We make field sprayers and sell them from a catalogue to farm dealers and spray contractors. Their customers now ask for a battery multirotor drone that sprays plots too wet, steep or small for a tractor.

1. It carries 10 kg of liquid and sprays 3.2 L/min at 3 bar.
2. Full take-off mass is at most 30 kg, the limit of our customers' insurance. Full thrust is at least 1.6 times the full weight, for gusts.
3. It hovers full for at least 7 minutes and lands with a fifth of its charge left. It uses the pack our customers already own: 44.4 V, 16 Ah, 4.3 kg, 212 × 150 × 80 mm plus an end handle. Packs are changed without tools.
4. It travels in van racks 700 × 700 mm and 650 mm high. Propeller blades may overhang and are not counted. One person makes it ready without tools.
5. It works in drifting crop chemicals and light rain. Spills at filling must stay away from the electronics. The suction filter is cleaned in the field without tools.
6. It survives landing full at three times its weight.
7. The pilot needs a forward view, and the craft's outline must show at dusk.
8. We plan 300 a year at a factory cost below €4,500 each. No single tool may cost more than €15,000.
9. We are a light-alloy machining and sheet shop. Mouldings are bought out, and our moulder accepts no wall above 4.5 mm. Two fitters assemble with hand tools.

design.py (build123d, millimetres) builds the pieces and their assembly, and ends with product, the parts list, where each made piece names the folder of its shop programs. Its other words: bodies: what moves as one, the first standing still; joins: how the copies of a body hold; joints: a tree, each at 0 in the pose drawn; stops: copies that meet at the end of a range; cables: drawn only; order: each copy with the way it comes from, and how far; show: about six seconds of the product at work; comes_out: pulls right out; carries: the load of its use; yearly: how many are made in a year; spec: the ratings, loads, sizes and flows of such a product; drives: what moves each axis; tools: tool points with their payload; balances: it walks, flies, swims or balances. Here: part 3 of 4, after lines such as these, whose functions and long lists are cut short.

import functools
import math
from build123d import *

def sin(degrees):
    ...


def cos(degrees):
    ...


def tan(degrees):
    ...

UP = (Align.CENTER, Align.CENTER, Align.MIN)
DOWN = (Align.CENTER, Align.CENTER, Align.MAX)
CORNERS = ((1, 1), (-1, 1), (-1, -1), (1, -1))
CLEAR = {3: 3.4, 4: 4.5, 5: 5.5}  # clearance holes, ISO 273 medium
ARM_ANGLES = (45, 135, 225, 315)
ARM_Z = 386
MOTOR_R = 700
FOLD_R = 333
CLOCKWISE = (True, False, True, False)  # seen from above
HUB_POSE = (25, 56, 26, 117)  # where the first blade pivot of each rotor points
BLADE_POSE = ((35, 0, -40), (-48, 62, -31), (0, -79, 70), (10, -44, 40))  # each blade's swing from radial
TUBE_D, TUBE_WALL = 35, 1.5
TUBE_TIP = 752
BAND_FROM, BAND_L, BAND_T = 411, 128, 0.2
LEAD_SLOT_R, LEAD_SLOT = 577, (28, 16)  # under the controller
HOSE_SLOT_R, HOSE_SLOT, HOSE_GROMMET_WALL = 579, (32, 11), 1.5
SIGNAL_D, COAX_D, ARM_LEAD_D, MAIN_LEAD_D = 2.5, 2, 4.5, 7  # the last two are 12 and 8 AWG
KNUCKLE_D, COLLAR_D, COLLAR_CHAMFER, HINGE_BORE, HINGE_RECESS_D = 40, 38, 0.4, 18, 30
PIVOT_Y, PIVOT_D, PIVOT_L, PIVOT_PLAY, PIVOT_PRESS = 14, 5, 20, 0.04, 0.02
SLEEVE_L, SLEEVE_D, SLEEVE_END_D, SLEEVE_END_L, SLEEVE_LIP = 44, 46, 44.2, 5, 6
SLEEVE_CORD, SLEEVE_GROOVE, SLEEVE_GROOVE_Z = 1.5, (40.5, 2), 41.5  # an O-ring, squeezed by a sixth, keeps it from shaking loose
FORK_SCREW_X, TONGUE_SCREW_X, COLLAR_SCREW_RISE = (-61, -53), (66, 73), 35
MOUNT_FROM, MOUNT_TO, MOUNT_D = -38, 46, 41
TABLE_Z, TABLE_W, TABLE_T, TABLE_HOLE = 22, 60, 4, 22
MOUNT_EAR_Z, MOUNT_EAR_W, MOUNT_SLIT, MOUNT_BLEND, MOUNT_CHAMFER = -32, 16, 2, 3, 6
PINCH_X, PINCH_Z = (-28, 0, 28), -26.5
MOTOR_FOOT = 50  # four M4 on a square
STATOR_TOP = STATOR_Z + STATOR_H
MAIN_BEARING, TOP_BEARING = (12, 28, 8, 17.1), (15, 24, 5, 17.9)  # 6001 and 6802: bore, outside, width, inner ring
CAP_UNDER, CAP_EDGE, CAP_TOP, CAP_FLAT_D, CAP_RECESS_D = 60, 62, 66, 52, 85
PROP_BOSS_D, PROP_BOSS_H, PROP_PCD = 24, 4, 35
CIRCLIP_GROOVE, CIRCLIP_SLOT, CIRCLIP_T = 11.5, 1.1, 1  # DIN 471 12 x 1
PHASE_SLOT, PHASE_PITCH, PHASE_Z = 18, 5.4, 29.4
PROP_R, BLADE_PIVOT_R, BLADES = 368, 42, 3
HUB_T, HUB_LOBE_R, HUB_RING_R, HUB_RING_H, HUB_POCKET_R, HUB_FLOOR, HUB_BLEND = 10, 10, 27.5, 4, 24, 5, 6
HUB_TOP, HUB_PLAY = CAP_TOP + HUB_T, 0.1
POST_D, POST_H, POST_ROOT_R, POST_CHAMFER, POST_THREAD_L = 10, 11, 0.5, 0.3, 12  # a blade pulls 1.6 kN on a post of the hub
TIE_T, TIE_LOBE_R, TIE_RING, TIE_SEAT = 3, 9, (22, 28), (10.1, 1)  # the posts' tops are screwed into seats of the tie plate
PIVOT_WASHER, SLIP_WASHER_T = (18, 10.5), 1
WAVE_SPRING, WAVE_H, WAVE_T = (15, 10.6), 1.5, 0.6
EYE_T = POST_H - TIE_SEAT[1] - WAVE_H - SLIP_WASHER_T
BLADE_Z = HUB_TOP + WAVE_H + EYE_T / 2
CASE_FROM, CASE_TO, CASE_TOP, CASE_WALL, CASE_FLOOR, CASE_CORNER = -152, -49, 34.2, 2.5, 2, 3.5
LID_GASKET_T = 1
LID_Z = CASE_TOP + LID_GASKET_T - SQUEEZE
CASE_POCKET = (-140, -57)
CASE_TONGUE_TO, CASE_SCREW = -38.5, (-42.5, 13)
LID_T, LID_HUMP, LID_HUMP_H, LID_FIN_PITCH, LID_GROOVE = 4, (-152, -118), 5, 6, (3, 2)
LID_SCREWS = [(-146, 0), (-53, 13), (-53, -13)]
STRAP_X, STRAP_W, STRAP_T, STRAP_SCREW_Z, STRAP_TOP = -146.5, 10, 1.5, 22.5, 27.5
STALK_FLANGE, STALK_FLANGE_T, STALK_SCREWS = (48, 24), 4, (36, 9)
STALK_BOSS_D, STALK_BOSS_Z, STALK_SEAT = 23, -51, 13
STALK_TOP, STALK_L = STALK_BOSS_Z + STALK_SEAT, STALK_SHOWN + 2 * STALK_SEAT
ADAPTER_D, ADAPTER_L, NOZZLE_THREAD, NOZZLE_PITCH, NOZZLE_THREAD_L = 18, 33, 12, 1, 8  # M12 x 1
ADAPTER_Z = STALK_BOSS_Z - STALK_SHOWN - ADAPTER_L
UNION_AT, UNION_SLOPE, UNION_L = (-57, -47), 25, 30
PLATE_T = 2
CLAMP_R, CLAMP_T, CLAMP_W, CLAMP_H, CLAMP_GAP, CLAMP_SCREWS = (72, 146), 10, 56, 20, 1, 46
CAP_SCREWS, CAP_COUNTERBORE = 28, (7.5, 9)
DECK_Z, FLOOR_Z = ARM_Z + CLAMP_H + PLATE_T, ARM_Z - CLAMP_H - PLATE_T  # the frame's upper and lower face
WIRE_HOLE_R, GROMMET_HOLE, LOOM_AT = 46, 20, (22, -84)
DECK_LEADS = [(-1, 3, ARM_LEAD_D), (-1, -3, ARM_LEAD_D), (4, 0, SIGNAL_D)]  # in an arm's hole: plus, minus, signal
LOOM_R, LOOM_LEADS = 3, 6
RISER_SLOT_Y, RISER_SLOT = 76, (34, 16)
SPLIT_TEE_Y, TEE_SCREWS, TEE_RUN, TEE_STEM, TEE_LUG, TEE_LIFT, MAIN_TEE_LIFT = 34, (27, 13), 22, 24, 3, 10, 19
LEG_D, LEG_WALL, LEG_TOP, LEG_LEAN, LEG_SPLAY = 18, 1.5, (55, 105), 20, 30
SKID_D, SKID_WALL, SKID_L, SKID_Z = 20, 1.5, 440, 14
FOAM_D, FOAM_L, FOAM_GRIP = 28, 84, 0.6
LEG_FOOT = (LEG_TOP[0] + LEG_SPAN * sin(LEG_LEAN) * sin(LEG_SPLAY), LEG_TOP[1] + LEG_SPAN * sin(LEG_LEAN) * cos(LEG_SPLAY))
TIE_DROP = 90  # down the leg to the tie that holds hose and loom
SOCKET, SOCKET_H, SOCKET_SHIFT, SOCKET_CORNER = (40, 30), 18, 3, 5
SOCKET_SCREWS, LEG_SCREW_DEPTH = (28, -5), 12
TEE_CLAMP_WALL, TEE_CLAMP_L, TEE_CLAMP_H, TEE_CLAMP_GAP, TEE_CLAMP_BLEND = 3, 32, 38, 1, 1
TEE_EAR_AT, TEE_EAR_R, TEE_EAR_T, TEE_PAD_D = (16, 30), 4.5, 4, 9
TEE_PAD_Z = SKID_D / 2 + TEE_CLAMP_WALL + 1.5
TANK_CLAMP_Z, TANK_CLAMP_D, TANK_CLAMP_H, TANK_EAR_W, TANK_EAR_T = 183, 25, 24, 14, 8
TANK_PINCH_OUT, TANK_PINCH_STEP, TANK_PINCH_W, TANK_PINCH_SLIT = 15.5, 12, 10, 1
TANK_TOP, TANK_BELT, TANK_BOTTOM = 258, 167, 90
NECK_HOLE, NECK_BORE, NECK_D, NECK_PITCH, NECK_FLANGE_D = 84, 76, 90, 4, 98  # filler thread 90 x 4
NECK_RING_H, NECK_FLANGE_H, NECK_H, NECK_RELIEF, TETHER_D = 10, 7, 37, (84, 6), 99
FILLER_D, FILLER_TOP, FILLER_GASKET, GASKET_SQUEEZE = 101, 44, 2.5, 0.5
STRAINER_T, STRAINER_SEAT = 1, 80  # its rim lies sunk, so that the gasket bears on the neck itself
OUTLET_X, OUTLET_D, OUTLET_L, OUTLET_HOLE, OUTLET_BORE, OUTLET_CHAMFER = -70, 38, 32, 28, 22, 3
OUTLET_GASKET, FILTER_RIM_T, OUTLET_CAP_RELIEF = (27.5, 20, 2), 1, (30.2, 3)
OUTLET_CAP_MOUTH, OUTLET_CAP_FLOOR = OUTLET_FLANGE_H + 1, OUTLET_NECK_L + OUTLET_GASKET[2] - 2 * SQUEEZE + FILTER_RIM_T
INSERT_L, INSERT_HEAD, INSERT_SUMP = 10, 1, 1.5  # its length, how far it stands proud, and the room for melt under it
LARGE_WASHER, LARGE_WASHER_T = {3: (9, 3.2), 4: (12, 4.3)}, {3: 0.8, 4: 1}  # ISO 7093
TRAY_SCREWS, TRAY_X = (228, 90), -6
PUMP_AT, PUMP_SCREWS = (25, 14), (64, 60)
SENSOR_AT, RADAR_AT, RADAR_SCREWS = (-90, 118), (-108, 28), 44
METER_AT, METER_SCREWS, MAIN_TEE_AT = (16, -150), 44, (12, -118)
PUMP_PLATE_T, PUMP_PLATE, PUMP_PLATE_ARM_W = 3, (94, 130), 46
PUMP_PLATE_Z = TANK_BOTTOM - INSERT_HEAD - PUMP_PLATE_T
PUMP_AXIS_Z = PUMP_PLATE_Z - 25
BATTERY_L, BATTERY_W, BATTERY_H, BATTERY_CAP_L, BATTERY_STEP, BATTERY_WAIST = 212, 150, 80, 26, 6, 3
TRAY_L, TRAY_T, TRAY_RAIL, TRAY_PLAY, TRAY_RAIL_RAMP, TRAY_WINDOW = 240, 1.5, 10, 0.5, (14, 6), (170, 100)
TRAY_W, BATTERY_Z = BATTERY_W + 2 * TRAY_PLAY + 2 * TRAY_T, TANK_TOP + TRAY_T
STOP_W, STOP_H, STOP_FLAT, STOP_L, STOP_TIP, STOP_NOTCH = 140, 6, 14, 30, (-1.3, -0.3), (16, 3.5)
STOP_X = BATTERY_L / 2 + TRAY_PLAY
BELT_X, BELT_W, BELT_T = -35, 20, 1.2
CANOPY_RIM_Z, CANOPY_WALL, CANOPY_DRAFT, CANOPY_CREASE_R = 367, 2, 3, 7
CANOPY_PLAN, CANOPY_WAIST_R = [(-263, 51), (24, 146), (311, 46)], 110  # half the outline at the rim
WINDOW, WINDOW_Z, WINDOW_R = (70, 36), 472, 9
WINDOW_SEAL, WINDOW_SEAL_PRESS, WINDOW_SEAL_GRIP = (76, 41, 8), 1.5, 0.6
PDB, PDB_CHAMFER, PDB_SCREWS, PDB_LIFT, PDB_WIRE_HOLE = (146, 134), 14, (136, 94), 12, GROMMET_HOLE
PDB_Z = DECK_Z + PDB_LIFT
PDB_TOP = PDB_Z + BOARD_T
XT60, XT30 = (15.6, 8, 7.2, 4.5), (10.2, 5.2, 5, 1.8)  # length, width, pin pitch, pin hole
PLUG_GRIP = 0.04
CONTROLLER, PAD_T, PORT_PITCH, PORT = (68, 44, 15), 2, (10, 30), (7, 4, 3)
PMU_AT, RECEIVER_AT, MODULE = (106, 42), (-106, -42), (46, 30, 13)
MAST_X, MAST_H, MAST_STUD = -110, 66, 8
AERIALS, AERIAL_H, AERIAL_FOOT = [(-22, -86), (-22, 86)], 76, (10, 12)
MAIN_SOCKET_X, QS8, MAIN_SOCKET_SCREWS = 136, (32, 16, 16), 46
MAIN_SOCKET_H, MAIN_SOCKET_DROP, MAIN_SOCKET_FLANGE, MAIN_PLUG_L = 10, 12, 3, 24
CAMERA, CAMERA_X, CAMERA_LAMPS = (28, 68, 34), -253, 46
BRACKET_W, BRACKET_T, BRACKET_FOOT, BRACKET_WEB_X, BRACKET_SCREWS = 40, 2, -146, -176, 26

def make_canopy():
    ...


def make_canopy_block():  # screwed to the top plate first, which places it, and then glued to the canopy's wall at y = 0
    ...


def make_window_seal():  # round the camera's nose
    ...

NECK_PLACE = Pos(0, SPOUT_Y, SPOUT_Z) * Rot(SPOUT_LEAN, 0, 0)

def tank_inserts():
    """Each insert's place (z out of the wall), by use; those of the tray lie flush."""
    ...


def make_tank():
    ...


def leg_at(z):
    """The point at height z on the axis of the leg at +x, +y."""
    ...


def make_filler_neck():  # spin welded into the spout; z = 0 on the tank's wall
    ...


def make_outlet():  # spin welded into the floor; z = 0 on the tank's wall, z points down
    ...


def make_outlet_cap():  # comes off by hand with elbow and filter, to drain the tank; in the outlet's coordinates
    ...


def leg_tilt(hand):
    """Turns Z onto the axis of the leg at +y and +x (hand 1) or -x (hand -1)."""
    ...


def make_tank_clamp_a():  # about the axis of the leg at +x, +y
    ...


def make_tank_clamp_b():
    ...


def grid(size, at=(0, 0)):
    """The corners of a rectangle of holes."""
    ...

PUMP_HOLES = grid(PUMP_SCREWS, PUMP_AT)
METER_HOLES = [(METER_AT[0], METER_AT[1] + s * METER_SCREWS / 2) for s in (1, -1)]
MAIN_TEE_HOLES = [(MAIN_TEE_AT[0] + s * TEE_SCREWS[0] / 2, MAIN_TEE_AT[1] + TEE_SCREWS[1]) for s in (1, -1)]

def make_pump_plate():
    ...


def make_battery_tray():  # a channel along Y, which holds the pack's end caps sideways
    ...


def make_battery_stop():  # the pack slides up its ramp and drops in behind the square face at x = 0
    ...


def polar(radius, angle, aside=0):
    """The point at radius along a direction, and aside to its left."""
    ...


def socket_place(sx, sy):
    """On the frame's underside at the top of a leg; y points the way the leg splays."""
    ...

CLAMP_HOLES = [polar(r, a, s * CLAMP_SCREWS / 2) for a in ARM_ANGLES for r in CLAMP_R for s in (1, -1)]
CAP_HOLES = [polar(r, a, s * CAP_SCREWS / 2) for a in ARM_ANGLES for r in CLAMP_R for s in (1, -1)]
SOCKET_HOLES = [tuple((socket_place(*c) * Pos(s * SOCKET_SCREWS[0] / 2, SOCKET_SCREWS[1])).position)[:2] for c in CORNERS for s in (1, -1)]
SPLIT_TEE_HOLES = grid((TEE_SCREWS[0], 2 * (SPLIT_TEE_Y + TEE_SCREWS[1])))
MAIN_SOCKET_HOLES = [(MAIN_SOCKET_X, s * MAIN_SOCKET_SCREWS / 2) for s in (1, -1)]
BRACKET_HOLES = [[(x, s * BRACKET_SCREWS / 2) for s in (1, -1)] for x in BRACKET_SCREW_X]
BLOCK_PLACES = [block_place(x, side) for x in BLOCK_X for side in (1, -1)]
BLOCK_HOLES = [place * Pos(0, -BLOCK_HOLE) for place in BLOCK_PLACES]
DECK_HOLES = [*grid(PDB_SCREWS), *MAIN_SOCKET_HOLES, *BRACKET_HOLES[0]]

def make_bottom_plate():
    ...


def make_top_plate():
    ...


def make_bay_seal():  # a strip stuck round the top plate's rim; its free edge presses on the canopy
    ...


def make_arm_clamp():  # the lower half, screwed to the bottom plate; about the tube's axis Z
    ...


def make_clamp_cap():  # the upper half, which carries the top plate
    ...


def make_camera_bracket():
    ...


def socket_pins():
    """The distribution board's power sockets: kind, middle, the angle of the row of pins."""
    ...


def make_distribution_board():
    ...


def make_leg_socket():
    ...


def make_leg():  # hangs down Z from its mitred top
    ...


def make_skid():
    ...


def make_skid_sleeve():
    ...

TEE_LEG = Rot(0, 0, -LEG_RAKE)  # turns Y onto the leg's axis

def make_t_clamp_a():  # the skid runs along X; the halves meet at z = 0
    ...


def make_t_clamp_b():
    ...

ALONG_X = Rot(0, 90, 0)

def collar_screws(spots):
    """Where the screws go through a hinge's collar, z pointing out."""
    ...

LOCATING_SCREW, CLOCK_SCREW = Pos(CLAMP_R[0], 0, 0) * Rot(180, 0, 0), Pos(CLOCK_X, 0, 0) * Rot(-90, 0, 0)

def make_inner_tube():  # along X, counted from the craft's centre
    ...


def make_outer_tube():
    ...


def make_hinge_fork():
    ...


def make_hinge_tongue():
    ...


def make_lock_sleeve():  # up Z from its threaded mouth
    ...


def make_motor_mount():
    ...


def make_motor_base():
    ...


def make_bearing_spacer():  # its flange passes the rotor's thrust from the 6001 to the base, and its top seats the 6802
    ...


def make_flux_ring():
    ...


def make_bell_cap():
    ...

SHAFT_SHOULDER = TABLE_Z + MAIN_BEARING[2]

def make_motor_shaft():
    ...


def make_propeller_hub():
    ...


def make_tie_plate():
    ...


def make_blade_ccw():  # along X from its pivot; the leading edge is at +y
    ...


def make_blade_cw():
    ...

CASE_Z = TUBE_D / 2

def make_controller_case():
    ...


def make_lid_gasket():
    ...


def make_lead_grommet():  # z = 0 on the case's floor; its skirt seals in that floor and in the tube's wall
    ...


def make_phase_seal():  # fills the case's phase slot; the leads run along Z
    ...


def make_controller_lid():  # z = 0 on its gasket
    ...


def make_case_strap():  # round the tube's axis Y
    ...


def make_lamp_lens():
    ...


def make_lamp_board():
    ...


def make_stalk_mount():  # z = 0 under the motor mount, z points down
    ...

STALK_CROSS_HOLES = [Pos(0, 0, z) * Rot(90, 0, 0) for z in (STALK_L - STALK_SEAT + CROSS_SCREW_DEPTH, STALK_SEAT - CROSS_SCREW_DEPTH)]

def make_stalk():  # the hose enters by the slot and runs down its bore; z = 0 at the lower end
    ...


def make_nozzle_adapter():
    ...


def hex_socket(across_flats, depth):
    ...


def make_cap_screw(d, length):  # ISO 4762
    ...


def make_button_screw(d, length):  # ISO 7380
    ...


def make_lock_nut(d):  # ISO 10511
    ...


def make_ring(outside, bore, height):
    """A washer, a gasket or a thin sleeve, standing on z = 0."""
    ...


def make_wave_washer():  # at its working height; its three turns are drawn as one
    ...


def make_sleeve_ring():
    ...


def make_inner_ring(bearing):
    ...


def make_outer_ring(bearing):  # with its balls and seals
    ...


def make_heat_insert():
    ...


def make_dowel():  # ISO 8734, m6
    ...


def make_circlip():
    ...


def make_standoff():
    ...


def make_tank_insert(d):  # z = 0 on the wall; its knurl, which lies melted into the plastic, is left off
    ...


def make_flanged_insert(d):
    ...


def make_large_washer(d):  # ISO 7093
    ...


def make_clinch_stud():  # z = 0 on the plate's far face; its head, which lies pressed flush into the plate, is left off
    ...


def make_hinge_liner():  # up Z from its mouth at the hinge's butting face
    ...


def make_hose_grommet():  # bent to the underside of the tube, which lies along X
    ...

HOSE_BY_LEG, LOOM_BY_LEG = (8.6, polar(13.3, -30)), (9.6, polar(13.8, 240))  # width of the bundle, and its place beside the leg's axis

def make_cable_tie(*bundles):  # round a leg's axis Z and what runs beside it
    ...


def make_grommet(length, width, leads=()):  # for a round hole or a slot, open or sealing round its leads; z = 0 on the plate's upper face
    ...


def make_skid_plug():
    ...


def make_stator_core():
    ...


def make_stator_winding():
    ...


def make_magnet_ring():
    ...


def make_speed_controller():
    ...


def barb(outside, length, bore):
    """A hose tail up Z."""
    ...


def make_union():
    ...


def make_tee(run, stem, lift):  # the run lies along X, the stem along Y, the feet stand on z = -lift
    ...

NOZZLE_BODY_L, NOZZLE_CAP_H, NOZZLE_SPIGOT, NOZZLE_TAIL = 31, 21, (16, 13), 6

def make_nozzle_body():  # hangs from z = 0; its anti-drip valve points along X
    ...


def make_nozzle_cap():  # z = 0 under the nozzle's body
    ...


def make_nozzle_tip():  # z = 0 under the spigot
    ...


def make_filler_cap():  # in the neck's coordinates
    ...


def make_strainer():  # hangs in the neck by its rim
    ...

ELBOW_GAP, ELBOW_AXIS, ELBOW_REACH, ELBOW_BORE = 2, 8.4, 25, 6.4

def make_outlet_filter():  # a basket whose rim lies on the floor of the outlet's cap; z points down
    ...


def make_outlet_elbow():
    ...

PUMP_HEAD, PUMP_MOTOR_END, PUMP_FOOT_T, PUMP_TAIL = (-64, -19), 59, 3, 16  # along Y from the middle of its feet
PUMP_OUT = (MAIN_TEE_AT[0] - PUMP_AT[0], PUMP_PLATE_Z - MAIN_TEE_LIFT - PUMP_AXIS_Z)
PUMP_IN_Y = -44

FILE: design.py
def make_pump_case():  # about its axis Y
    feet = PUMP_PLATE_Z - PUMP_AXIS_Z
    with BuildPart() as pump:
        with BuildSketch(Plane.XZ.offset(-PUMP_HEAD[1])):
            RectangleRounded(52, 2 * feet - 2, 10)
        extrude(amount=PUMP_HEAD[1] - PUMP_HEAD[0])
        with Locations(Pos(0, PUMP_HEAD[1], 0) * Rot(-90, 0, 0)):
            Cylinder(feet - 1, PUMP_MOTOR_END - PUMP_HEAD[1], align=UP)
        fillet(pump.edges().sort_by(Axis.Y)[-1], 4)
        with BuildSketch(Plane.XY.offset(feet)):
            RectangleRounded(PUMP_SCREWS[0] + 12, PUMP_SCREWS[1] + 12, 6)
            with Locations(*grid(PUMP_SCREWS)):
                Circle(CLEAR[4] / 2, mode=Mode.SUBTRACT)
        extrude(amount=-PUMP_FOOT_T)
        with Locations(Pos(PUMP_OUT[0], PUMP_HEAD[0], PUMP_OUT[1]) * Rot(90, 0, 0), Pos(26, PUMP_IN_Y, 0) * ALONG_X):
            add(barb(10.5, PUMP_TAIL, 6))
            add(make_ring(16, 8, 2))
            add(make_ring(16, 12.5, PUMP_TAIL - 4))  # the nut that clamps the hose
        with Locations(Pos(0, -40, 0) * Rot(-90, 0, 0)):  # room for the rotor
            Cylinder(4, 40 + PUMP_MOTOR_END, align=UP, mode=Mode.SUBTRACT)
            with Locations((0, 0, 32)):
                Cylinder(19, 50, align=UP, mode=Mode.SUBTRACT)
    return pump.part


def make_pump_rotor():
    with BuildPart() as rotor:
        with Locations(Pos(0, -40, 0) * Rot(-90, 0, 0)):
            Cylinder(3.97, 40 + PUMP_MOTOR_END, align=UP)
            with Locations((0, 0, 33)):
                Cylinder(18, 48, align=UP)
    return rotor.part


METER_AXIS, METER_REACH, METER_D, METER_FOOT_T = 12, 34, 34, 5


def make_flow_meter():
    with BuildPart() as meter:
        Cylinder(METER_D / 2, 23, align=UP)
        with Locations((0, 0, 16)):
            Cylinder(METER_D / 2 + 1.5, 3, align=UP)
        with BuildSketch():
            SlotCenterToCenter(METER_SCREWS, 9, rotation=90)
            with GridLocations(0, METER_SCREWS, 1, 2):
                Circle(CLEAR[3] / 2, mode=Mode.SUBTRACT)
        extrude(amount=METER_FOOT_T)
        with Locations(*[Pos(0, 0, METER_AXIS) * Rot(0, s * 90, 0) * Pos(0, 0, METER_D / 2 - 1) for s in (1, -1)]):
            add(barb(10.5, METER_REACH - METER_D / 2 + 1, 6))
        with Locations(Pos(0, 0, METER_AXIS) * ALONG_X):
            Hole(3)
    return meter.part


LEVEL_SENSOR, RADAR, RADAR_FOOT_T = (24, 30, 10), (30, 30, 21), 3


def make_level_sensor():  # senses through the wall
    with BuildPart() as sensor:
        with BuildSketch():
            RectangleRounded(*LEVEL_SENSOR[:2], 5)
        extrude(amount=LEVEL_SENSOR[2])
        fillet(sensor.edges().group_by(Axis.Z)[-1], 1.5)
        Hole(CLEAR[4] / 2)
    return sensor.part


def make_radar():
    with BuildPart() as radar:
        with BuildSketch():
            RectangleRounded(*RADAR[:2], 4)
        extrude(amount=RADAR[2])
        with BuildSketch():
            SlotCenterToCenter(RADAR_SCREWS, 11, rotation=90)
            with GridLocations(0, RADAR_SCREWS, 1, 2):
                Circle(CLEAR[4] / 2, mode=Mode.SUBTRACT)
        extrude(amount=RADAR_FOOT_T)
    return radar.part


BATTERY_LEAD_Z, BATTERY_GAUGE_Z, BATTERY_CORNER, BATTERY_CHAMFER, BATTERY_RUNNERS = 60, 74, 4, 2, (124, 12)


def make_battery():
    with BuildPart() as pack:
        with BuildSketch(Plane.YZ):
            with Locations((0, BATTERY_STEP)):
                RectangleRounded(BATTERY_W - 2 * BATTERY_WAIST, BATTERY_H - BATTERY_STEP - BATTERY_WAIST, BATTERY_CORNER, align=(Align.CENTER, Align.MIN))
        extrude(amount=BATTERY_L / 2 - 5, both=True)
        with BuildPart(mode=Mode.PRIVATE) as end:
            Box(BATTERY_CAP_L, BATTERY_W, BATTERY_H, align=UP)
            chamfer(end.edges(), BATTERY_CHAMFER)
        with GridLocations(BATTERY_L - BATTERY_CAP_L, 0, 2, 1):
            add(end.part)
        with GridLocations(0, BATTERY_RUNNERS[0], 1, 2):  # runners, level with the caps
            Box(BATTERY_L - BATTERY_CAP_L, BATTERY_RUNNERS[1], 2 * BATTERY_STEP, align=UP)
        with Locations(Pos(-BATTERY_L / 2, 0, BATTERY_H / 2)), GridLocations(0, 34, 1, 3):  # ribs of the end cap
            Box(2, 2, BATTERY_H - 12)
        with BuildSketch(Plane.XY.offset(BATTERY_H / 2 - 18)):  # handle
            with Locations((BATTERY_L / 2, 0)):
                RectangleRounded(44, 96, 16)
                RectangleRounded(32, 80, 10, mode=Mode.SUBTRACT)
        extrude(amount=16)
    return pack.part


def make_battery_strap():
    side, high = BATTERY_W / 2 - BATTERY_WAIST, TRAY_T + BATTERY_H - BATTERY_WAIST
    half = [(TRAY_W / 2, 0), (TRAY_W / 2, TRAY_RAIL), (side, 3 * TRAY_RAIL), (side, high)]
    with BuildPart() as strap:
        with BuildSketch(Plane.YZ) as loop:
            Polygon(*half, *[(-y, z) for y, z in half[::-1]], align=None)
            fillet(loop.vertices().group_by(Axis.Y)[0], 2 * TRAY_T)
            fillet(loop.vertices().group_by(Axis.Y)[-1], BATTERY_CORNER)
            inside = loop.face()
            offset(amount=BELT_T, kind=Kind.INTERSECTION)
            add(inside, mode=Mode.SUBTRACT)
        extrude(amount=BELT_W / 2, both=True)
        with Locations((0, side + BELT_T, 2 * high / 3)):  # cam buckle
            Box(BELT_W + 6, 7, 28, align=(Align.CENTER, Align.MIN, Align.CENTER))
    return strap.part


def keyed(length, width):
    """A power connector's outline: one end is bevelled, so that it fits one way only."""
    with BuildSketch() as outline:
        Rectangle(length, width)
        chamfer(outline.vertices().group_by(Axis.X)[-1], width / 3.5)
    return outline.sketch


def make_board_socket(kind):
    length, width, pitch, pin = kind
    with BuildPart() as socket:
        extrude(keyed(length, width), amount=width)
        extrude(keyed(length - 2, width - 2 + PLUG_GRIP), amount=2 * width)
        with GridLocations(pitch, 0, 2, 1):
            Cylinder(pin / 2 - 0.05, 3, align=DOWN)
    return socket.part


def make_lead_plug(kind):  # z = 0 at its mouth
    length, width = kind[:2]
    with BuildPart() as plug:
        extrude(keyed(length, width), amount=2 * width)
        extrude(keyed(length - 2, width - 2), amount=width, mode=Mode.SUBTRACT)
    return plug.part


def make_main_socket():  # z = 0 on the deck; the plug comes from below
    length, width = QS8[:2]
    with BuildPart() as socket:
        extrude(Plane.XY.offset(-MAIN_SOCKET_DROP) * keyed(length + 1.6, width + 1.6), amount=MAIN_SOCKET_DROP + MAIN_SOCKET_H)
        with BuildSketch():
            SlotCenterToCenter(MAIN_SOCKET_SCREWS, 9)
            RectangleRounded(length + 4, width + 5, 2)
            with GridLocations(MAIN_SOCKET_SCREWS, 0, 2, 1):
                Circle(CLEAR[3] / 2, mode=Mode.SUBTRACT)
        extrude(amount=MAIN_SOCKET_FLANGE)
        extrude(Plane.XY.offset(-MAIN_SOCKET_DROP) * keyed(length - 2, width - 2), amount=10, mode=Mode.SUBTRACT)
    return socket.part


def make_main_plug():  # z = 0 at the socket's mouth
    length, width = QS8[:2]
    with BuildPart() as plug:
        extrude(keyed(length, width), amount=-MAIN_PLUG_L)
        extrude(keyed(length - 2, width - 2 + PLUG_GRIP), amount=10)
    return plug.part


PORTS = [(PORT_PITCH[0] * (k - 2.5), s * PORT_PITCH[1] / 2) for s in (-1, 1) for k in range(6)]


def make_flight_controller():  # on its foam pad
    with BuildPart() as unit:
        Box(CONTROLLER[0] - 8, CONTROLLER[1] - 8, PAD_T, align=UP)
        with BuildSketch(Plane.XY.offset(PAD_T)):
            RectangleRounded(*CONTROLLER[:2], 4)
        extrude(amount=CONTROLLER[2])
        chamfer(unit.edges().group_by(Axis.Z)[-1], 1)
        for x, y in PORTS:
            extrude(Plane.XY.offset(PAD_T + CONTROLLER[2]) * Pos(x, y) * keyed(*PORT[:2]), amount=-PORT[2], mode=Mode.SUBTRACT)
    return unit.part


def make_signal_plug():
    with BuildPart() as plug:
        extrude(keyed(PORT[0], PORT[1] + PLUG_GRIP), amount=2 * PORT[2])
    return plug.part


def make_module(fins):
    with BuildPart() as module:
        with BuildSketch():
            RectangleRounded(*MODULE[:2], 3)
        extrude(amount=MODULE[2])
        chamfer(module.edges().group_by(Axis.Z)[-1], 0.8)
        with Locations((0, 0, MODULE[2])), GridLocations(0, 4, 1, fins):
            Box(MODULE[0] - 12, 1.5, 2, mode=Mode.SUBTRACT)
    return module.part


def make_satellite_antenna():
    with BuildPart() as antenna:
        with Locations((0, 0, MAST_H)):
            Cylinder(27, 14, align=UP)
        fillet(antenna.edges().sort_by(Axis.Z)[-1], 7)
        Cylinder(3, MAST_H, align=UP)
        with Locations((0, 0, 6)):
            add(hex_socket(10, 6))
        Cylinder(2, MAST_STUD, align=DOWN)
    return antenna.part


def make_aerial():  # a sleeve dipole, which stands clear of the top plate and sees the horizon through the canopy
    with BuildPart() as aerial:
        Cone(4, 3, AERIAL_H, align=UP)
        fillet(aerial.edges().sort_by(Axis.Z)[-1], 2)
        Cylinder(AERIAL_FOOT[0] / 2, AERIAL_FOOT[1], align=UP)
        Cylinder(2, MAST_STUD, align=DOWN)
    return aerial.part

def make_camera():  # stands on z = 0 and looks along -x from x = 0
    depth, width, height = CAMERA
    with BuildPart() as camera:
        with BuildSketch(Plane.YZ):
            with Locations((0, height / 2)):
                RectangleRounded(width, height, WINDOW_R - 1)
        extrude(amount=depth)
        with Locations(Pos(0, 0, height / 2) * ALONG_X):
            Cylinder(9, 2, align=UP, mode=Mode.SUBTRACT)
            Cylinder(6, 2, align=UP)
            with GridLocations(0, CAMERA_LAMPS, 1, 2):
                Cylinder(8, 3, align=UP, mode=Mode.SUBTRACT)
        with Locations(*[(depth / 2, s * BRACKET_SCREWS / 2) for s in (1, -1)]):
            Cylinder(1.5, 7, align=UP, mode=Mode.SUBTRACT)
    return camera.part


def make_camera_lamp():
    with BuildPart() as lamp:
        Cylinder(8, 3, align=UP)
        fillet(lamp.edges().sort_by(Axis.Z)[0], 1.5)
    return lamp.part


# ---------------------------------------------------------------- where each copy stands

HERE, FLIP = Location(), Rot(180, 0, 0)
ARMS = [Pos(0, 0, ARM_Z) * Rot(0, 0, a) for a in ARM_ANGLES]
HINGES = [arm * Pos(FOLD_R, 0, 0) for arm in ARMS]
PODS = [arm * Pos(MOTOR_R, 0, 0) for arm in ARMS]
ROTORS = [Pos(pod.position) * Rot(0, 0, pose) for pod, pose in zip(PODS, HUB_POSE)]
PIVOTS = [[rotor * Rot(0, 0, j * 360 / BLADES) * Pos(BLADE_PIVOT_R, 0, 0) for j in range(BLADES)] for rotor in ROTORS]
SOCKETS = [socket_place(*corner) for corner in CORNERS]
TIES = [socket * Rot(LEG_LEAN, 0, 0) * Pos(0, 0, -TIE_DROP) for socket in SOCKETS[1::2]]
FEET = [Location(Plane((sx * LEG_FOOT[0], sy * LEG_FOOT[1], SKID_Z), x_dir=(-sx, 0, 0), z_dir=(0, sx * cos(LEG_LEAN), sx * sy * sin(LEG_LEAN) * cos(LEG_SPLAY)))) for sx, sy in CORNERS]
FEET_OUT = [foot * TEE_LEG * Rot(0, 90 - 90 * sx * sy, 0) for foot, (sx, sy) in zip(FEET, CORNERS)]
SKIDS = [foot * Pos(LEG_FOOT[0], 0, 0) for foot in FEET[::2]]
SKID_ENDS = [skid * Rot(0, s * 90, 0) * Pos(0, 0, SKID_L / 2) for skid in SKIDS for s in (1, -1)]
TANK_CLAMPS = [Pos(sx * leg_at(TANK_CLAMP_Z).X, sy * leg_at(TANK_CLAMP_Z).Y, TANK_CLAMP_Z) * Rot(0, 0, 90 - 90 * sy) for sx, sy in CORNERS]
TANK_PINCHES = [clamp * leg_tilt(sx * sy) * Pos(0, TANK_PINCH_OUT, s * TANK_PINCH_STEP / 2) * Rot(0, sx * sy * 90, 0) for clamp, (sx, sy) in zip(TANK_CLAMPS, CORNERS) for s in (1, -1)]
TANK_INSERTS = tank_inserts()
OUTLET = Pos(OUTLET_X, 0, TANK_BOTTOM) * FLIP
STALK_MOUNT = Pos(0, 0, MOUNT_EAR_Z) * FLIP
NOZZLE = Pos(0, 0, ADAPTER_Z)
NOZZLE_TIPS = [pod * NOZZLE * Rot(0, 0, 90 - a) for pod, a in zip(PODS, ARM_ANGLES)]  # each fan lies across the track
UNION = Pos(UNION_AT[0], 0, UNION_AT[1]) * Rot(0, UNION_SLOPE, 0)
CLAMP_UP = Location(Plane.YZ)
PUMP = Pos(*PUMP_AT, PUMP_AXIS_Z)
BOARD_SOCKETS = [Pos(*at, PDB_TOP) * Rot(0, 0, angle) for _, at, angle in socket_pins()]
PORT_Z = PDB_TOP + PAD_T + CONTROLLER[2] - PORT[2]
TEE_Z, MAIN_TEE_Z = FLOOR_Z + PLATE_T + TEE_LIFT, PUMP_PLATE_Z - MAIN_TEE_LIFT
CAMERA_Z = WINDOW_Z - CAMERA[2] / 2
PLUG_Z = DECK_Z - MAIN_SOCKET_DROP
WINDOW_WALL = Pos(CANOPY_PLAN[0][0] + (WINDOW_Z - CANOPY_RIM_Z) * tan(CANOPY_DRAFT) + CANOPY_WALL, 0, WINDOW_Z) * Rot(0, CANOPY_DRAFT, 0) * Location(Plane.YZ)
LOOM_SPOTS = [polar(LOOM_R, n * 360 / LOOM_LEADS) for n in range(LOOM_LEADS)]
STOPS = [Pos(TRAY_X, 0, BATTERY_Z) * Rot(0, 0, a) * Pos(STOP_X, 0, 0) for a in (0, 180)]


def on(frames, *places):
    """The same places on each of several frames."""
    return [frame * place for frame in frames for place in places or [HERE]]


def at(spots, z, turn=HERE):
    return [Pos(x, y, z) * turn for x, y in spots]


def lift(z):
    return Pos(0, 0, z)


def blade_places(clockwise):
    return [pivot * lift(BLADE_Z) * Rot(0, 0, swing) for pivots, poses, hand in zip(PIVOTS, BLADE_POSE, CLOCKWISE) if hand == clockwise for pivot, swing in zip(pivots, poses)]


PLACES = {
    "Bottom plate": [lift(FLOOR_Z)],
    "Top plate": [HERE],
    "Bay seal": [HERE],
    "Arm clamp": on(ARMS, *[Pos(r, 0, 0) * FLIP * CLAMP_UP for r in CLAMP_R]),
    "Clamp cap": on(ARMS, *[Pos(r, 0, 0) * CLAMP_UP for r in CLAMP_R]),
    "Clamp screw": at(CLAMP_HOLES, FLOOR_Z, FLIP),
    "Cap screw": at(CLAMP_HOLES, ARM_Z + CLAMP_H - CAP_COUNTERBORE[1]),
    "Deck screw": at(CAP_HOLES, DECK_Z),
    "Locating screw": on(ARMS, LOCATING_SCREW * lift(ARM_Z - FLOOR_Z)),
    "Grommet": at([LOOM_AT], FLOOR_Z + PLATE_T),
    "Arm lead seal": on(ARMS, Pos(WIRE_HOLE_R, 0, DECK_Z - ARM_Z)),
    "Loom seal": at([LOOM_AT], DECK_Z),
    "Riser grommet": at([(0, RISER_SLOT_Y), (0, -RISER_SLOT_Y)], FLOOR_Z + PLATE_T),
    "Split tee": [Pos(0, s * SPLIT_TEE_Y, TEE_Z) * Rot(0, 0, 90 - 90 * s) for s in (1, -1)],
    "Split tee screw": at(SPLIT_TEE_HOLES, TEE_Z + TEE_LUG),
    "Split tee nut": at(SPLIT_TEE_HOLES, FLOOR_Z, FLIP),
    "Deck nut": at(DECK_HOLES, DECK_Z - PLATE_T, FLIP),
    "Mast nut": at([(MAST_X, 0), *AERIALS], DECK_Z - PLATE_T, FLIP),
    "Canopy": [HERE],
    "Canopy block": BLOCK_PLACES,
    "Block insert": on(BLOCK_HOLES, FLIP),
    "Canopy screw": on(BLOCK_HOLES, FLIP * lift(PLATE_T)),
    "Standoff": at(grid(PDB_SCREWS), DECK_Z),
    "Distribution board": [lift(PDB_Z)],
    "Board screw": at(grid(PDB_SCREWS), PDB_TOP),
    "Motor socket": BOARD_SOCKETS[:4],
    "Motor plug": on(BOARD_SOCKETS[:4], lift(XT60[1])),
    "Auxiliary socket": BOARD_SOCKETS[4:],
    "Auxiliary plug": on(BOARD_SOCKETS[4:], lift(XT30[1])),
    "Flight controller": [lift(PDB_TOP)],
    "Signal plug": at(PORTS, PORT_Z),
    "Power module": at([PMU_AT], DECK_Z),
    "Receiver": at([RECEIVER_AT], DECK_Z),
    "Satellite antenna": [Pos(MAST_X, 0, DECK_Z)],
    "Radio antenna": at(AERIALS, DECK_Z),
    "Main socket": [Pos(MAIN_SOCKET_X, 0, DECK_Z) * Rot(0, 0, 90)],
    "Main socket screw": at(MAIN_SOCKET_HOLES, DECK_Z + MAIN_SOCKET_FLANGE),
    "Main plug": [Pos(MAIN_SOCKET_X, 0, PLUG_Z) * Rot(0, 0, 90)],
    "Camera bracket": [lift(DECK_Z)],
    "Bracket screw": at(BRACKET_HOLES[0], DECK_Z + BRACKET_T),
    "Camera": [Pos(CAMERA_X, 0, CAMERA_Z)],
    "Camera lamp": [Pos(CAMERA_X, s * CAMERA_LAMPS / 2, WINDOW_Z) * ALONG_X for s in (1, -1)],
    "Camera screw": at(BRACKET_HOLES[1], CAMERA_Z - BRACKET_T, FLIP),
    "Window seal": [WINDOW_WALL * lift(-WINDOW_SEAL_PRESS)],
    "Leg socket": SOCKETS,
    "Socket screw": at(SOCKET_HOLES, FLOOR_Z + PLATE_T),
    "Leg": on(SOCKETS, Rot(LEG_LEAN, 0, 0)),
    "Leg screw": on(SOCKETS, Pos(SOCKET[0] / 2, LEG_SCREW_DEPTH * tan(LEG_LEAN), -LEG_SCREW_DEPTH) * ALONG_X),
    "Hose tie": TIES[:1],
    "Loom tie": TIES[1:],
    "Skid": SKIDS,
    "Skid sleeve": on(SKID_ENDS, lift(-FOAM_L)),
    "Skid plug": SKID_ENDS,
    "T-clamp A": FEET,
    "T-clamp B": on(FEET, Rot(0, 180, 0)),
    "T-clamp screw": on(FEET_OUT, *[Pos(s * TEE_EAR_AT[0], TEE_EAR_AT[1], TEE_CLAMP_GAP / 2 + TEE_EAR_T) for s in (1, -1)]),
    "T-clamp nut": on(FEET_OUT, *[Pos(s * TEE_EAR_AT[0], TEE_EAR_AT[1], -TEE_CLAMP_GAP / 2 - TEE_EAR_T) * FLIP for s in (1, -1)]),
    "Skid screw": on(FEET_OUT, lift(TEE_PAD_Z)),
    "Skid nut": on(FEET_OUT, FLIP * lift(TEE_PAD_Z)),
    "Tank clamp A": TANK_CLAMPS[::2],
    "Tank clamp B": TANK_CLAMPS[1::2],
    "Tank pinch screw": on(TANK_PINCHES, lift(TANK_PINCH_W / 2)),
    "Tank pinch nut": on(TANK_PINCHES, FLIP * lift(TANK_PINCH_W / 2)),
    "Tank bolt": on(TANK_INSERTS["ledge"], lift(INSERT_HEAD + TANK_EAR_T)),
    "Tank": [HERE],
    "Ledge insert": TANK_INSERTS["ledge"],
    "Tank insert": TANK_INSERTS["sensor"] + TANK_INSERTS["front"],
    "Flanged insert": TANK_INSERTS["tray"] + TANK_INSERTS["pump"],
    "Radar insert": TANK_INSERTS["radar"],
    "Blanking screw": on(TANK_INSERTS["front"], lift(INSERT_HEAD)),
    "Filler neck": [NECK_PLACE],
    "Tether ring": [NECK_PLACE],
    "Strainer": [NECK_PLACE * lift(NECK_H - STRAINER_T)],
    "Filler gasket": [NECK_PLACE * lift(NECK_H - GASKET_SQUEEZE)],
    "Filler cap": [NECK_PLACE],
    "Outlet": [OUTLET],
    "Outlet cap": [OUTLET],
    "Outlet gasket": [OUTLET * lift(OUTLET_CAP_FLOOR - FILTER_RIM_T - OUTLET_GASKET[2])],
    "Outlet filter": [OUTLET * lift(OUTLET_CAP_FLOOR)],
    "Outlet elbow": [OUTLET * lift(OUTLET_L + ELBOW_GAP) * Rot(0, 0, 90)],
    "Pump plate": [lift(PUMP_PLATE_Z)],
    "Pump": [PUMP],
    "Pump rotor": [PUMP],
    "Pump stud": at(PUMP_HOLES, PUMP_PLATE_Z + PUMP_PLATE_T, FLIP),
    "Pump nut": at(PUMP_HOLES, PUMP_PLATE_Z - PUMP_FOOT_T, FLIP),
    "Pump washer": on(TANK_INSERTS["pump"], lift(INSERT_HEAD + PUMP_PLATE_T)),
    "Pump screw": on(TANK_INSERTS["pump"], lift(INSERT_HEAD + PUMP_PLATE_T + LARGE_WASHER_T[4])),
    "Flow meter": at([METER_AT], PUMP_PLATE_Z + PUMP_PLATE_T),
    "Meter screw": at(METER_HOLES, PUMP_PLATE_Z + PUMP_PLATE_T + METER_FOOT_T),
    "Main tee": at([MAIN_TEE_AT], MAIN_TEE_Z, Rot(0, 180, 0)),
    "Main tee screw": at(MAIN_TEE_HOLES, MAIN_TEE_Z - TEE_LUG, FLIP),
    "Level sensor": on(TANK_INSERTS["sensor"], lift(INSERT_HEAD)),
    "Sensor screw": on(TANK_INSERTS["sensor"], lift(INSERT_HEAD + LEVEL_SENSOR[2])),
    "Height radar": at([RADAR_AT], TANK_BOTTOM - INSERT_HEAD, FLIP),
    "Radar washer": on(TANK_INSERTS["radar"], lift(INSERT_HEAD + RADAR_FOOT_T)),
    "Radar screw": on(TANK_INSERTS["radar"], lift(INSERT_HEAD + RADAR_FOOT_T + LARGE_WASHER_T[3])),
    "Battery tray": [Pos(TRAY_X, 0, TANK_TOP) * Rot(0, 0, 90)],
    "Tray washer": on(TANK_INSERTS["tray"], lift(INSERT_HEAD + TRAY_T + STOP_H - STOP_NOTCH[1])),
    "Tray screw": on(TANK_INSERTS["tray"], lift(INSERT_HEAD + TRAY_T + STOP_H - STOP_NOTCH[1] + LARGE_WASHER_T[4])),
    "Battery stop": STOPS,
    "Battery": [Pos(TRAY_X, 0, BATTERY_Z)],
    "Battery strap": [Pos(BELT_X, 0, TANK_TOP)],
    "Inner tube": ARMS,
    "Hinge fork": HINGES,
    "Fork liner": on(HINGES, Rot(0, -90, 0)),
    "Fork screw": on(on(HINGES, *collar_screws(FORK_SCREW_X)), lift(COLLAR_D / 2)),
    "Hinge pin": on(HINGES, Pos(0, PIVOT_Y, -PIVOT_L / 2)),
    "Hinge tongue": HINGES,
    "Tongue liner": on(HINGES, ALONG_X),
    "Tongue screw": on(on(HINGES, *collar_screws(TONGUE_SCREW_X)), lift(COLLAR_D / 2)),
    "Lock sleeve": on(HINGES, Pos(-SLEEVE_L / 2, 0, 0) * ALONG_X),
    "Sleeve ring": on(HINGES, Pos(SLEEVE_GROOVE_Z - SLEEVE_L / 2, 0, 0) * ALONG_X),
    "Outer tube": ARMS,
    "Warning band": on(ARMS, Pos(BAND_FROM, 0, 0) * ALONG_X),
    "Hose grommet": on(ARMS, Pos(HOSE_SLOT_R, 0, 0)),
    "Motor mount": PODS,
    "Clocking screw": on(PODS, CLOCK_SCREW * lift(MOUNT_D / 2)),
    "Pinch screw": on(PODS, *[Pos(x, -MOUNT_EAR_W / 2, PINCH_Z) * Rot(90, 0, 0) for x in PINCH_X]),
    "Motor base": PODS,
    "Motor screw": on(PODS, *at(grid((MOTOR_FOOT, MOTOR_FOOT)), TABLE_Z - TABLE_T, FLIP)),
    "Main bearing outer ring": on(PODS, lift(TABLE_Z)),
    "Main bearing inner ring": on(PODS, lift(TABLE_Z)),
    "Bearing spacer": on(PODS, lift(SHAFT_SHOULDER)),
    "Top bearing outer ring": on(PODS, lift(STATOR_TOP - TOP_BEARING[2])),
    "Top bearing inner ring": on(PODS, lift(STATOR_TOP - TOP_BEARING[2])),
    "Stator": PODS,
    "Stator winding": PODS,
    "Magnet ring": ROTORS,
    "Flux ring": ROTORS,
    "Bell cap": ROTORS,
    "Motor shaft": ROTORS,
    "Circlip": on(ROTORS, lift(TABLE_Z - CIRCLIP_T)),
    "Propeller hub": on(ROTORS, lift(CAP_TOP)),
    "Hub screw": on(ROTORS, *at([polar(PROP_PCD / 2, (j + 0.5) * 360 / BLADES) for j in range(BLADES)], CAP_TOP + HUB_FLOOR)),
    "Wave washer": on(sum(PIVOTS, []), lift(HUB_TOP)),
    "Blade CW": blade_places(True),
    "Blade CCW": blade_places(False),
    "Slip washer": on(sum(PIVOTS, []), lift(HUB_TOP + WAVE_H + EYE_T)),
    "Tie plate": on(ROTORS, lift(HUB_TOP + POST_H - TIE_SEAT[1])),
    "Blade screw": on(sum(PIVOTS, []), lift(HUB_TOP + POST_H - TIE_SEAT[1] + TIE_T)),
    "Controller case": PODS,
    "Case screw": on(PODS, *at([(CASE_SCREW[0], s * CASE_SCREW[1]) for s in (1, -1)], CASE_Z, FLIP)),
    "Speed controller": PODS,
    "Lead grommet": on(PODS, Pos(LEAD_SLOT_R - MOTOR_R, 0, CASE_Z + CASE_FLOOR)),
    "Phase seal": on(PODS, Pos(CASE_POCKET[1], 0, PHASE_Z) * CLAMP_UP),
    "Lid gasket": on(PODS, lift(LID_Z - LID_GASKET_T)),
    "Controller lid": on(PODS, lift(LID_Z)),
    "Lid screw": on(PODS, *at(LID_SCREWS, LID_Z + LID_T)),
    "Case strap": on(PODS, Pos(STRAP_X, 0, 0) * Rot(0, 0, 90)),
    "Strap screw": on(PODS, *[Pos(STRAP_X, s * (TUBE_D / 2 + STRAP_T), STRAP_SCREW_Z) * Rot(-90 * s, 0, 0) for s in (1, -1)]),
    "Lamp board": on(ARMS, Pos(TUBE_TIP, 0, 0) * ALONG_X),
    "Lamp lens": on(PODS, Pos(MOUNT_TO, 0, 0) * ALONG_X),
    "Stalk mount": on(PODS, STALK_MOUNT),
    "Stalk screw": on(on(PODS, STALK_MOUNT), *at(grid(STALK_SCREWS), STALK_FLANGE_T)),
    "Stalk": on(PODS, lift(STALK_TOP - STALK_L)),
    "Stalk top screw": on(PODS, lift(STALK_TOP - STALK_L) * STALK_CROSS_HOLES[0] * lift(STALK_BOSS_D / 2)),
    "Stalk foot screw": on(PODS, lift(STALK_TOP - STALK_L) * STALK_CROSS_HOLES[1] * lift(ADAPTER_D / 2)),
    "Hose union": on(PODS, UNION),
    "Nozzle adapter": on(PODS, NOZZLE),
    "Nozzle body": on(PODS, NOZZLE),
    "Nozzle cap": on(PODS, NOZZLE * lift(-NOZZLE_BODY_L)),
    "Nozzle tip": on(NOZZLE_TIPS, lift(-NOZZLE_BODY_L - NOZZLE_SPIGOT[1])),
}


if __name__ == "__main__":
    bottom_plate = make_bottom_plate()
    top_plate = make_top_plate()
    bay_seal = make_bay_seal()
    arm_clamp = make_arm_clamp()
    clamp_cap = make_clamp_cap()
    cap_m4x20 = make_cap_screw(4, 20)
    cap_m4x8 = make_cap_screw(4, 8)
    nut_m4 = make_lock_nut(4)
    cap_m3x6 = make_cap_screw(3, 6)
    grommet = make_grommet(GROMMET_HOLE, GROMMET_HOLE)
    arm_lead_seal = make_grommet(GROMMET_HOLE, GROMMET_HOLE, DECK_LEADS)
    loom_seal = make_grommet(GROMMET_HOLE, GROMMET_HOLE, [(x, y, SIGNAL_D) for x, y in LOOM_SPOTS])
    riser_grommet = make_grommet(*RISER_SLOT)
    split_tee = make_tee(6, 8, TEE_LIFT)
    cap_m3x20 = make_cap_screw(3, 20)
    nut_m3 = make_lock_nut(3)
    canopy = make_canopy()
    canopy_block = make_canopy_block()
    block_insert = make_heat_insert()
    cap_m3x8 = make_cap_screw(3, 8)
    standoff = make_standoff()
    distribution_board = make_distribution_board()
    motor_socket = make_board_socket(XT60)
    motor_plug = make_lead_plug(XT60)
    auxiliary_socket = make_board_socket(XT30)
    auxiliary_plug = make_lead_plug(XT30)
    flight_controller = make_flight_controller()
    signal_plug = make_signal_plug()
    power_module = make_module(5)
    receiver = make_module(2)
    satellite_antenna = make_satellite_antenna()
    radio_antenna = make_aerial()
    main_socket = make_main_socket()
    cap_m3x10 = make_cap_screw(3, 10)
    main_plug = make_main_plug()
    camera_bracket = make_camera_bracket()
    camera = make_camera()
    camera_lamp = make_camera_lamp()
    window_seal = make_window_seal()
    leg_socket = make_leg_socket()
    button_m5x12 = make_button_screw(5, 12)
    leg = make_leg()
    cap_m4x40 = make_cap_screw(4, 40)
    hose_tie = make_cable_tie(HOSE_BY_LEG)
    loom_tie = make_cable_tie(HOSE_BY_LEG, LOOM_BY_LEG)
    skid = make_skid()
    skid_sleeve = make_skid_sleeve()
    skid_plug = make_skid_plug()
    t_clamp_a = make_t_clamp_a()
    t_clamp_b = make_t_clamp_b()
    cap_m3x14 = make_cap_screw(3, 14)
    cap_m3x35 = make_cap_screw(3, 35)
    tank_clamp_a = make_tank_clamp_a()
    tank_clamp_b = make_tank_clamp_b()
    cap_m3x16 = make_cap_screw(3, 16)
    cap_m5x16 = make_cap_screw(5, 16)
    tank = make_tank()
    ledge_insert = make_tank_insert(5)
    tank_insert = make_tank_insert(4)
    flanged_insert = make_flanged_insert(4)
    radar_insert = make_flanged_insert(3)
    button_m4x8 = make_button_screw(4, 8)
    filler_neck = make_filler_neck()
    tether_ring = make_ring(TETHER_D, NECK_D, NECK_RING_H)
    strainer = make_strainer()
    filler_gasket = make_ring(NECK_D, NECK_BORE, FILLER_GASKET)
    filler_cap = make_filler_cap()
    outlet = make_outlet()
    outlet_cap = make_outlet_cap()
    outlet_gasket = make_ring(*OUTLET_GASKET)
    outlet_filter = make_outlet_filter()
    outlet_elbow = make_outlet_elbow()
    pump_plate = make_pump_plate()
    pump = make_pump_case()
    pump_rotor = make_pump_rotor()
    pump_stud = make_clinch_stud()
    washer_m3 = make_large_washer(3)
    washer_m4 = make_large_washer(4)
    flow_meter = make_flow_meter()
    main_tee = make_tee(8, 12, MAIN_TEE_LIFT)
    cap_m3x25 = make_cap_screw(3, 25)
    level_sensor = make_level_sensor()
    height_radar = make_radar()
    button_m4x16 = make_button_screw(4, 16)
    battery_tray = make_battery_tray()
    button_m4x12 = make_button_screw(4, 12)
    battery_stop = make_battery_stop()
    battery = make_battery()
    battery_strap = make_battery_strap()
    inner_tube = make_inner_tube()
    hinge_fork = make_hinge_fork()
    hinge_liner = make_hinge_liner()
    button_m3x4 = make_button_screw(3, 4)
    hinge_pin = make_dowel()
    hinge_tongue = make_hinge_tongue()
    lock_sleeve = make_lock_sleeve()
    sleeve_ring = make_sleeve_ring()
    outer_tube = make_outer_tube()
    warning_band = make_ring(TUBE_D + 2 * BAND_T, TUBE_D, BAND_L)
    hose_grommet = make_hose_grommet()
    motor_mount = make_motor_mount()
    motor_base = make_motor_base()
    cap_m4x12 = make_cap_screw(4, 12)
    main_bearing_outer_ring = make_outer_ring(MAIN_BEARING)
    main_bearing_inner_ring = make_inner_ring(MAIN_BEARING)
    bearing_spacer = make_bearing_spacer()
    top_bearing_outer_ring = make_outer_ring(TOP_BEARING)
    top_bearing_inner_ring = make_inner_ring(TOP_BEARING)
    stator = make_stator_core()
    stator_winding = make_stator_winding()
    magnet_ring = make_magnet_ring()
    flux_ring = make_flux_ring()
    bell_cap = make_bell_cap()
    motor_shaft = make_motor_shaft()
    circlip = make_circlip()
    propeller_hub = make_propeller_hub()
    cap_m4x10 = make_cap_screw(4, 10)
    wave_washer = make_wave_washer()
    blade_cw = make_blade_cw()
    blade_ccw = make_blade_ccw()
    slip_washer = make_ring(*PIVOT_WASHER, SLIP_WASHER_T)
    tie_plate = make_tie_plate()
    cap_m5x12 = make_cap_screw(5, 12)
    controller_case = make_controller_case()
    button_m3x10 = make_button_screw(3, 10)
    speed_controller = make_speed_controller()
    lead_grommet = make_lead_grommet()
    phase_seal = make_phase_seal()
    lid_gasket = make_lid_gasket()
    controller_lid = make_controller_lid()
    button_m3x8 = make_button_screw(3, 8)
    case_strap = make_case_strap()
    button_m3x6 = make_button_screw(3, 6)
    lamp_board = make_lamp_board()
    lamp_lens = make_lamp_lens()
    stalk_mount = make_stalk_mount()
    stalk = make_stalk()
    button_m3x5 = make_button_screw(3, 5)
    hose_union = make_union()
    nozzle_adapter = make_nozzle_adapter()
    nozzle_body = make_nozzle_body()
    nozzle_cap = make_nozzle_cap()
    nozzle_tip = make_nozzle_tip()
    assembly = Compound(children=[
        *[place * bottom_plate for place in PLACES["Bottom plate"]],  # Bottom plate
        *[place * top_plate for place in PLACES["Top plate"]],  # Top plate
        *[place * bay_seal for place in PLACES["Bay seal"]],  # Bay seal
        *[place * arm_clamp for place in PLACES["Arm clamp"]],  # Arm clamp
        *[place * clamp_cap for place in PLACES["Clamp cap"]],  # Clamp cap
        *[place * cap_m4x10 for place in PLACES["Clamp screw"]],  # Clamp screw

        *[place * cap_m4x20 for place in PLACES["Cap screw"]],  # Cap screw
        *[place * cap_m4x8 for place in PLACES["Deck screw"]],  # Deck screw
        *[place * cap_m3x6 for place in PLACES["Locating screw"]],  # Locating screw
        *[place * grommet for place in PLACES["Grommet"]],  # Grommet
        *[place * arm_lead_seal for place in PLACES["Arm lead seal"]],  # Arm lead seal
        *[place * loom_seal for place in PLACES["Loom seal"]],  # Loom seal
        *[place * riser_grommet for place in PLACES["Riser grommet"]],  # Riser grommet
        *[place * split_tee for place in PLACES["Split tee"]],  # Split tee
        *[place * cap_m3x20 for place in PLACES["Split tee screw"]],  # Split tee screw
        *[place * nut_m3 for place in PLACES["Split tee nut"]],  # Split tee nut
        *[place * nut_m3 for place in PLACES["Deck nut"]],  # Deck nut
        *[place * nut_m4 for place in PLACES["Mast nut"]],  # Mast nut
        *[place * canopy for place in PLACES["Canopy"]],  # Canopy
        *[place * canopy_block for place in PLACES["Canopy block"]],  # Canopy block
        *[place * block_insert for place in PLACES["Block insert"]],  # Block insert
        *[place * cap_m3x8 for place in PLACES["Canopy screw"]],  # Canopy screw
        *[place * standoff for place in PLACES["Standoff"]],  # Standoff
        *[place * distribution_board for place in PLACES["Distribution board"]],  # Distribution board
        *[place * cap_m3x6 for place in PLACES["Board screw"]],  # Board screw
        *[place * motor_socket for place in PLACES["Motor socket"]],  # Motor socket
        *[place * motor_plug for place in PLACES["Motor plug"]],  # Motor plug
        *[place * auxiliary_socket for place in PLACES["Auxiliary socket"]],  # Auxiliary socket
        *[place * auxiliary_plug for place in PLACES["Auxiliary plug"]],  # Auxiliary plug
        *[place * flight_controller for place in PLACES["Flight controller"]],  # Flight controller
        *[place * signal_plug for place in PLACES["Signal plug"]],  # Signal plug
        *[place * power_module for place in PLACES["Power module"]],  # Power module
        *[place * receiver for place in PLACES["Receiver"]],  # Receiver
        *[place * satellite_antenna for place in PLACES["Satellite antenna"]],  # Satellite antenna
        *[place * radio_antenna for place in PLACES["Radio antenna"]],  # Radio antenna
        *[place * main_socket for place in PLACES["Main socket"]],  # Main socket
        *[place * cap_m3x10 for place in PLACES["Main socket screw"]],  # Main socket screw
        *[place * main_plug for place in PLACES["Main plug"]],  # Main plug
        *[place * camera_bracket for place in PLACES["Camera bracket"]],  # Camera bracket
        *[place * cap_m3x10 for place in PLACES["Bracket screw"]],  # Bracket screw
        *[place * camera for place in PLACES["Camera"]],  # Camera
        *[place * camera_lamp for place in PLACES["Camera lamp"]],  # Camera lamp
        *[place * cap_m3x8 for place in PLACES["Camera screw"]],  # Camera screw
        *[place * window_seal for place in PLACES["Window seal"]],  # Window seal
        *[place * leg_socket for place in PLACES["Leg socket"]],  # Leg socket
        *[place * button_m5x12 for place in PLACES["Socket screw"]],  # Socket screw
        *[place * leg for place in PLACES["Leg"]],  # Leg
        *[place * cap_m4x40 for place in PLACES["Leg screw"]],  # Leg screw
        *[place * hose_tie for place in PLACES["Hose tie"]],  # Hose tie
        *[place * loom_tie for place in PLACES["Loom tie"]],  # Loom tie
        *[place * skid for place in PLACES["Skid"]],  # Skid
        *[place * skid_sleeve for place in PLACES["Skid sleeve"]],  # Skid sleeve
        *[place * skid_plug for place in PLACES["Skid plug"]],  # Skid plug
        *[place * t_clamp_a for place in PLACES["T-clamp A"]],  # T-clamp A
        *[place * t_clamp_b for place in PLACES["T-clamp B"]],  # T-clamp B
        *[place * cap_m3x14 for place in PLACES["T-clamp screw"]],  # T-clamp screw
        *[place * nut_m3 for place in PLACES["T-clamp nut"]],  # T-clamp nut
        *[place * cap_m3x35 for place in PLACES["Skid screw"]],  # Skid screw
        *[place * nut_m3 for place in PLACES["Skid nut"]],  # Skid nut
        *[place * tank_clamp_a for place in PLACES["Tank clamp A"]],  # Tank clamp A
        *[place * tank_clamp_b for place in PLACES["Tank clamp B"]],  # Tank clamp B
        *[place * cap_m3x16 for place in PLACES["Tank pinch screw"]],  # Tank pinch screw
        *[place * nut_m3 for place in PLACES["Tank pinch nut"]],  # Tank pinch nut
        *[place * cap_m5x16 for place in PLACES["Tank bolt"]],  # Tank bolt
        *[place * tank for place in PLACES["Tank"]],  # Tank
        *[place * ledge_insert for place in PLACES["Ledge insert"]],  # Ledge insert
        *[place * tank_insert for place in PLACES["Tank insert"]],  # Tank insert
        *[place * flanged_insert for place in PLACES["Flanged insert"]],  # Flanged insert
        *[place * radar_insert for place in PLACES["Radar insert"]],  # Radar insert
        *[place * button_m4x8 for place in PLACES["Blanking screw"]],  # Blanking screw
        *[place * filler_neck for place in PLACES["Filler neck"]],  # Filler neck
        *[place * tether_ring for place in PLACES["Tether ring"]],  # Tether ring
        *[place * strainer for place in PLACES["Strainer"]],  # Strainer
        *[place * filler_gasket for place in PLACES["Filler gasket"]],  # Filler gasket
        *[place * filler_cap for place in PLACES["Filler cap"]],  # Filler cap
        *[place * outlet for place in PLACES["Outlet"]],  # Outlet
        *[place * outlet_cap for place in PLACES["Outlet cap"]],  # Outlet cap
        *[place * outlet_gasket for place in PLACES["Outlet gasket"]],  # Outlet gasket
        *[place * outlet_filter for place in PLACES["Outlet filter"]],  # Outlet filter
        *[place * outlet_elbow for place in PLACES["Outlet elbow"]],  # Outlet elbow
        *[place * pump_plate for place in PLACES["Pump plate"]],  # Pump plate
        *[place * pump for place in PLACES["Pump"]],  # Pump
        *[place * pump_rotor for place in PLACES["Pump rotor"]],  # Pump rotor
        *[place * pump_stud for place in PLACES["Pump stud"]],  # Pump stud
        *[place * nut_m4 for place in PLACES["Pump nut"]],  # Pump nut
        *[place * washer_m4 for place in PLACES["Pump washer"]],  # Pump washer
        *[place * button_m4x12 for place in PLACES["Pump screw"]],  # Pump screw
        *[place * flow_meter for place in PLACES["Flow meter"]],  # Flow meter
        *[place * cap_m3x8 for place in PLACES["Meter screw"]],  # Meter screw
        *[place * main_tee for place in PLACES["Main tee"]],  # Main tee
        *[place * cap_m3x25 for place in PLACES["Main tee screw"]],  # Main tee screw
        *[place * level_sensor for place in PLACES["Level sensor"]],  # Level sensor
        *[place * button_m4x16 for place in PLACES["Sensor screw"]],  # Sensor screw
        *[place * height_radar for place in PLACES["Height radar"]],  # Height radar
        *[place * washer_m3 for place in PLACES["Radar washer"]],  # Radar washer
        *[place * button_m3x10 for place in PLACES["Radar screw"]],  # Radar screw
        *[place * battery_tray for place in PLACES["Battery tray"]],  # Battery tray
        *[place * washer_m4 for place in PLACES["Tray washer"]],  # Tray washer
        *[place * button_m4x12 for place in PLACES["Tray screw"]],  # Tray screw
        *[place * battery_stop for place in PLACES["Battery stop"]],  # Battery stop
        *[place * battery for place in PLACES["Battery"]],  # Battery
        *[place * battery_strap for place in PLACES["Battery strap"]],  # Battery strap
        *[place * inner_tube for place in PLACES["Inner tube"]],  # Inner tube
        *[place * hinge_fork for place in PLACES["Hinge fork"]],  # Hinge fork
        *[place * hinge_liner for place in PLACES["Fork liner"]],  # Fork liner
        *[place * button_m3x4 for place in PLACES["Fork screw"]],  # Fork screw
        *[place * hinge_pin for place in PLACES["Hinge pin"]],  # Hinge pin
        *[place * hinge_tongue for place in PLACES["Hinge tongue"]],  # Hinge tongue
        *[place * hinge_liner for place in PLACES["Tongue liner"]],  # Tongue liner
        *[place * button_m3x4 for place in PLACES["Tongue screw"]],  # Tongue screw
        *[place * lock_sleeve for place in PLACES["Lock sleeve"]],  # Lock sleeve
        *[place * sleeve_ring for place in PLACES["Sleeve ring"]],  # Sleeve ring
        *[place * outer_tube for place in PLACES["Outer tube"]],  # Outer tube
        *[place * warning_band for place in PLACES["Warning band"]],  # Warning band
        *[place * hose_grommet for place in PLACES["Hose grommet"]],  # Hose grommet
        *[place * motor_mount for place in PLACES["Motor mount"]],  # Motor mount
        *[place * button_m3x5 for place in PLACES["Clocking screw"]],  # Clocking screw
        *[place * cap_m3x16 for place in PLACES["Pinch screw"]],  # Pinch screw
        *[place * motor_base for place in PLACES["Motor base"]],  # Motor base
        *[place * cap_m4x12 for place in PLACES["Motor screw"]],  # Motor screw
        *[place * main_bearing_outer_ring for place in PLACES["Main bearing outer ring"]],  # Main bearing outer ring
        *[place * main_bearing_inner_ring for place in PLACES["Main bearing inner ring"]],  # Main bearing inner ring
        *[place * bearing_spacer for place in PLACES["Bearing spacer"]],  # Bearing spacer
        *[place * top_bearing_outer_ring for place in PLACES["Top bearing outer ring"]],  # Top bearing outer ring
        *[place * top_bearing_inner_ring for place in PLACES["Top bearing inner ring"]],  # Top bearing inner ring
        *[place * stator for place in PLACES["Stator"]],  # Stator
        *[place * stator_winding for place in PLACES["Stator winding"]],  # Stator winding
        *[place * magnet_ring for place in PLACES["Magnet ring"]],  # Magnet ring
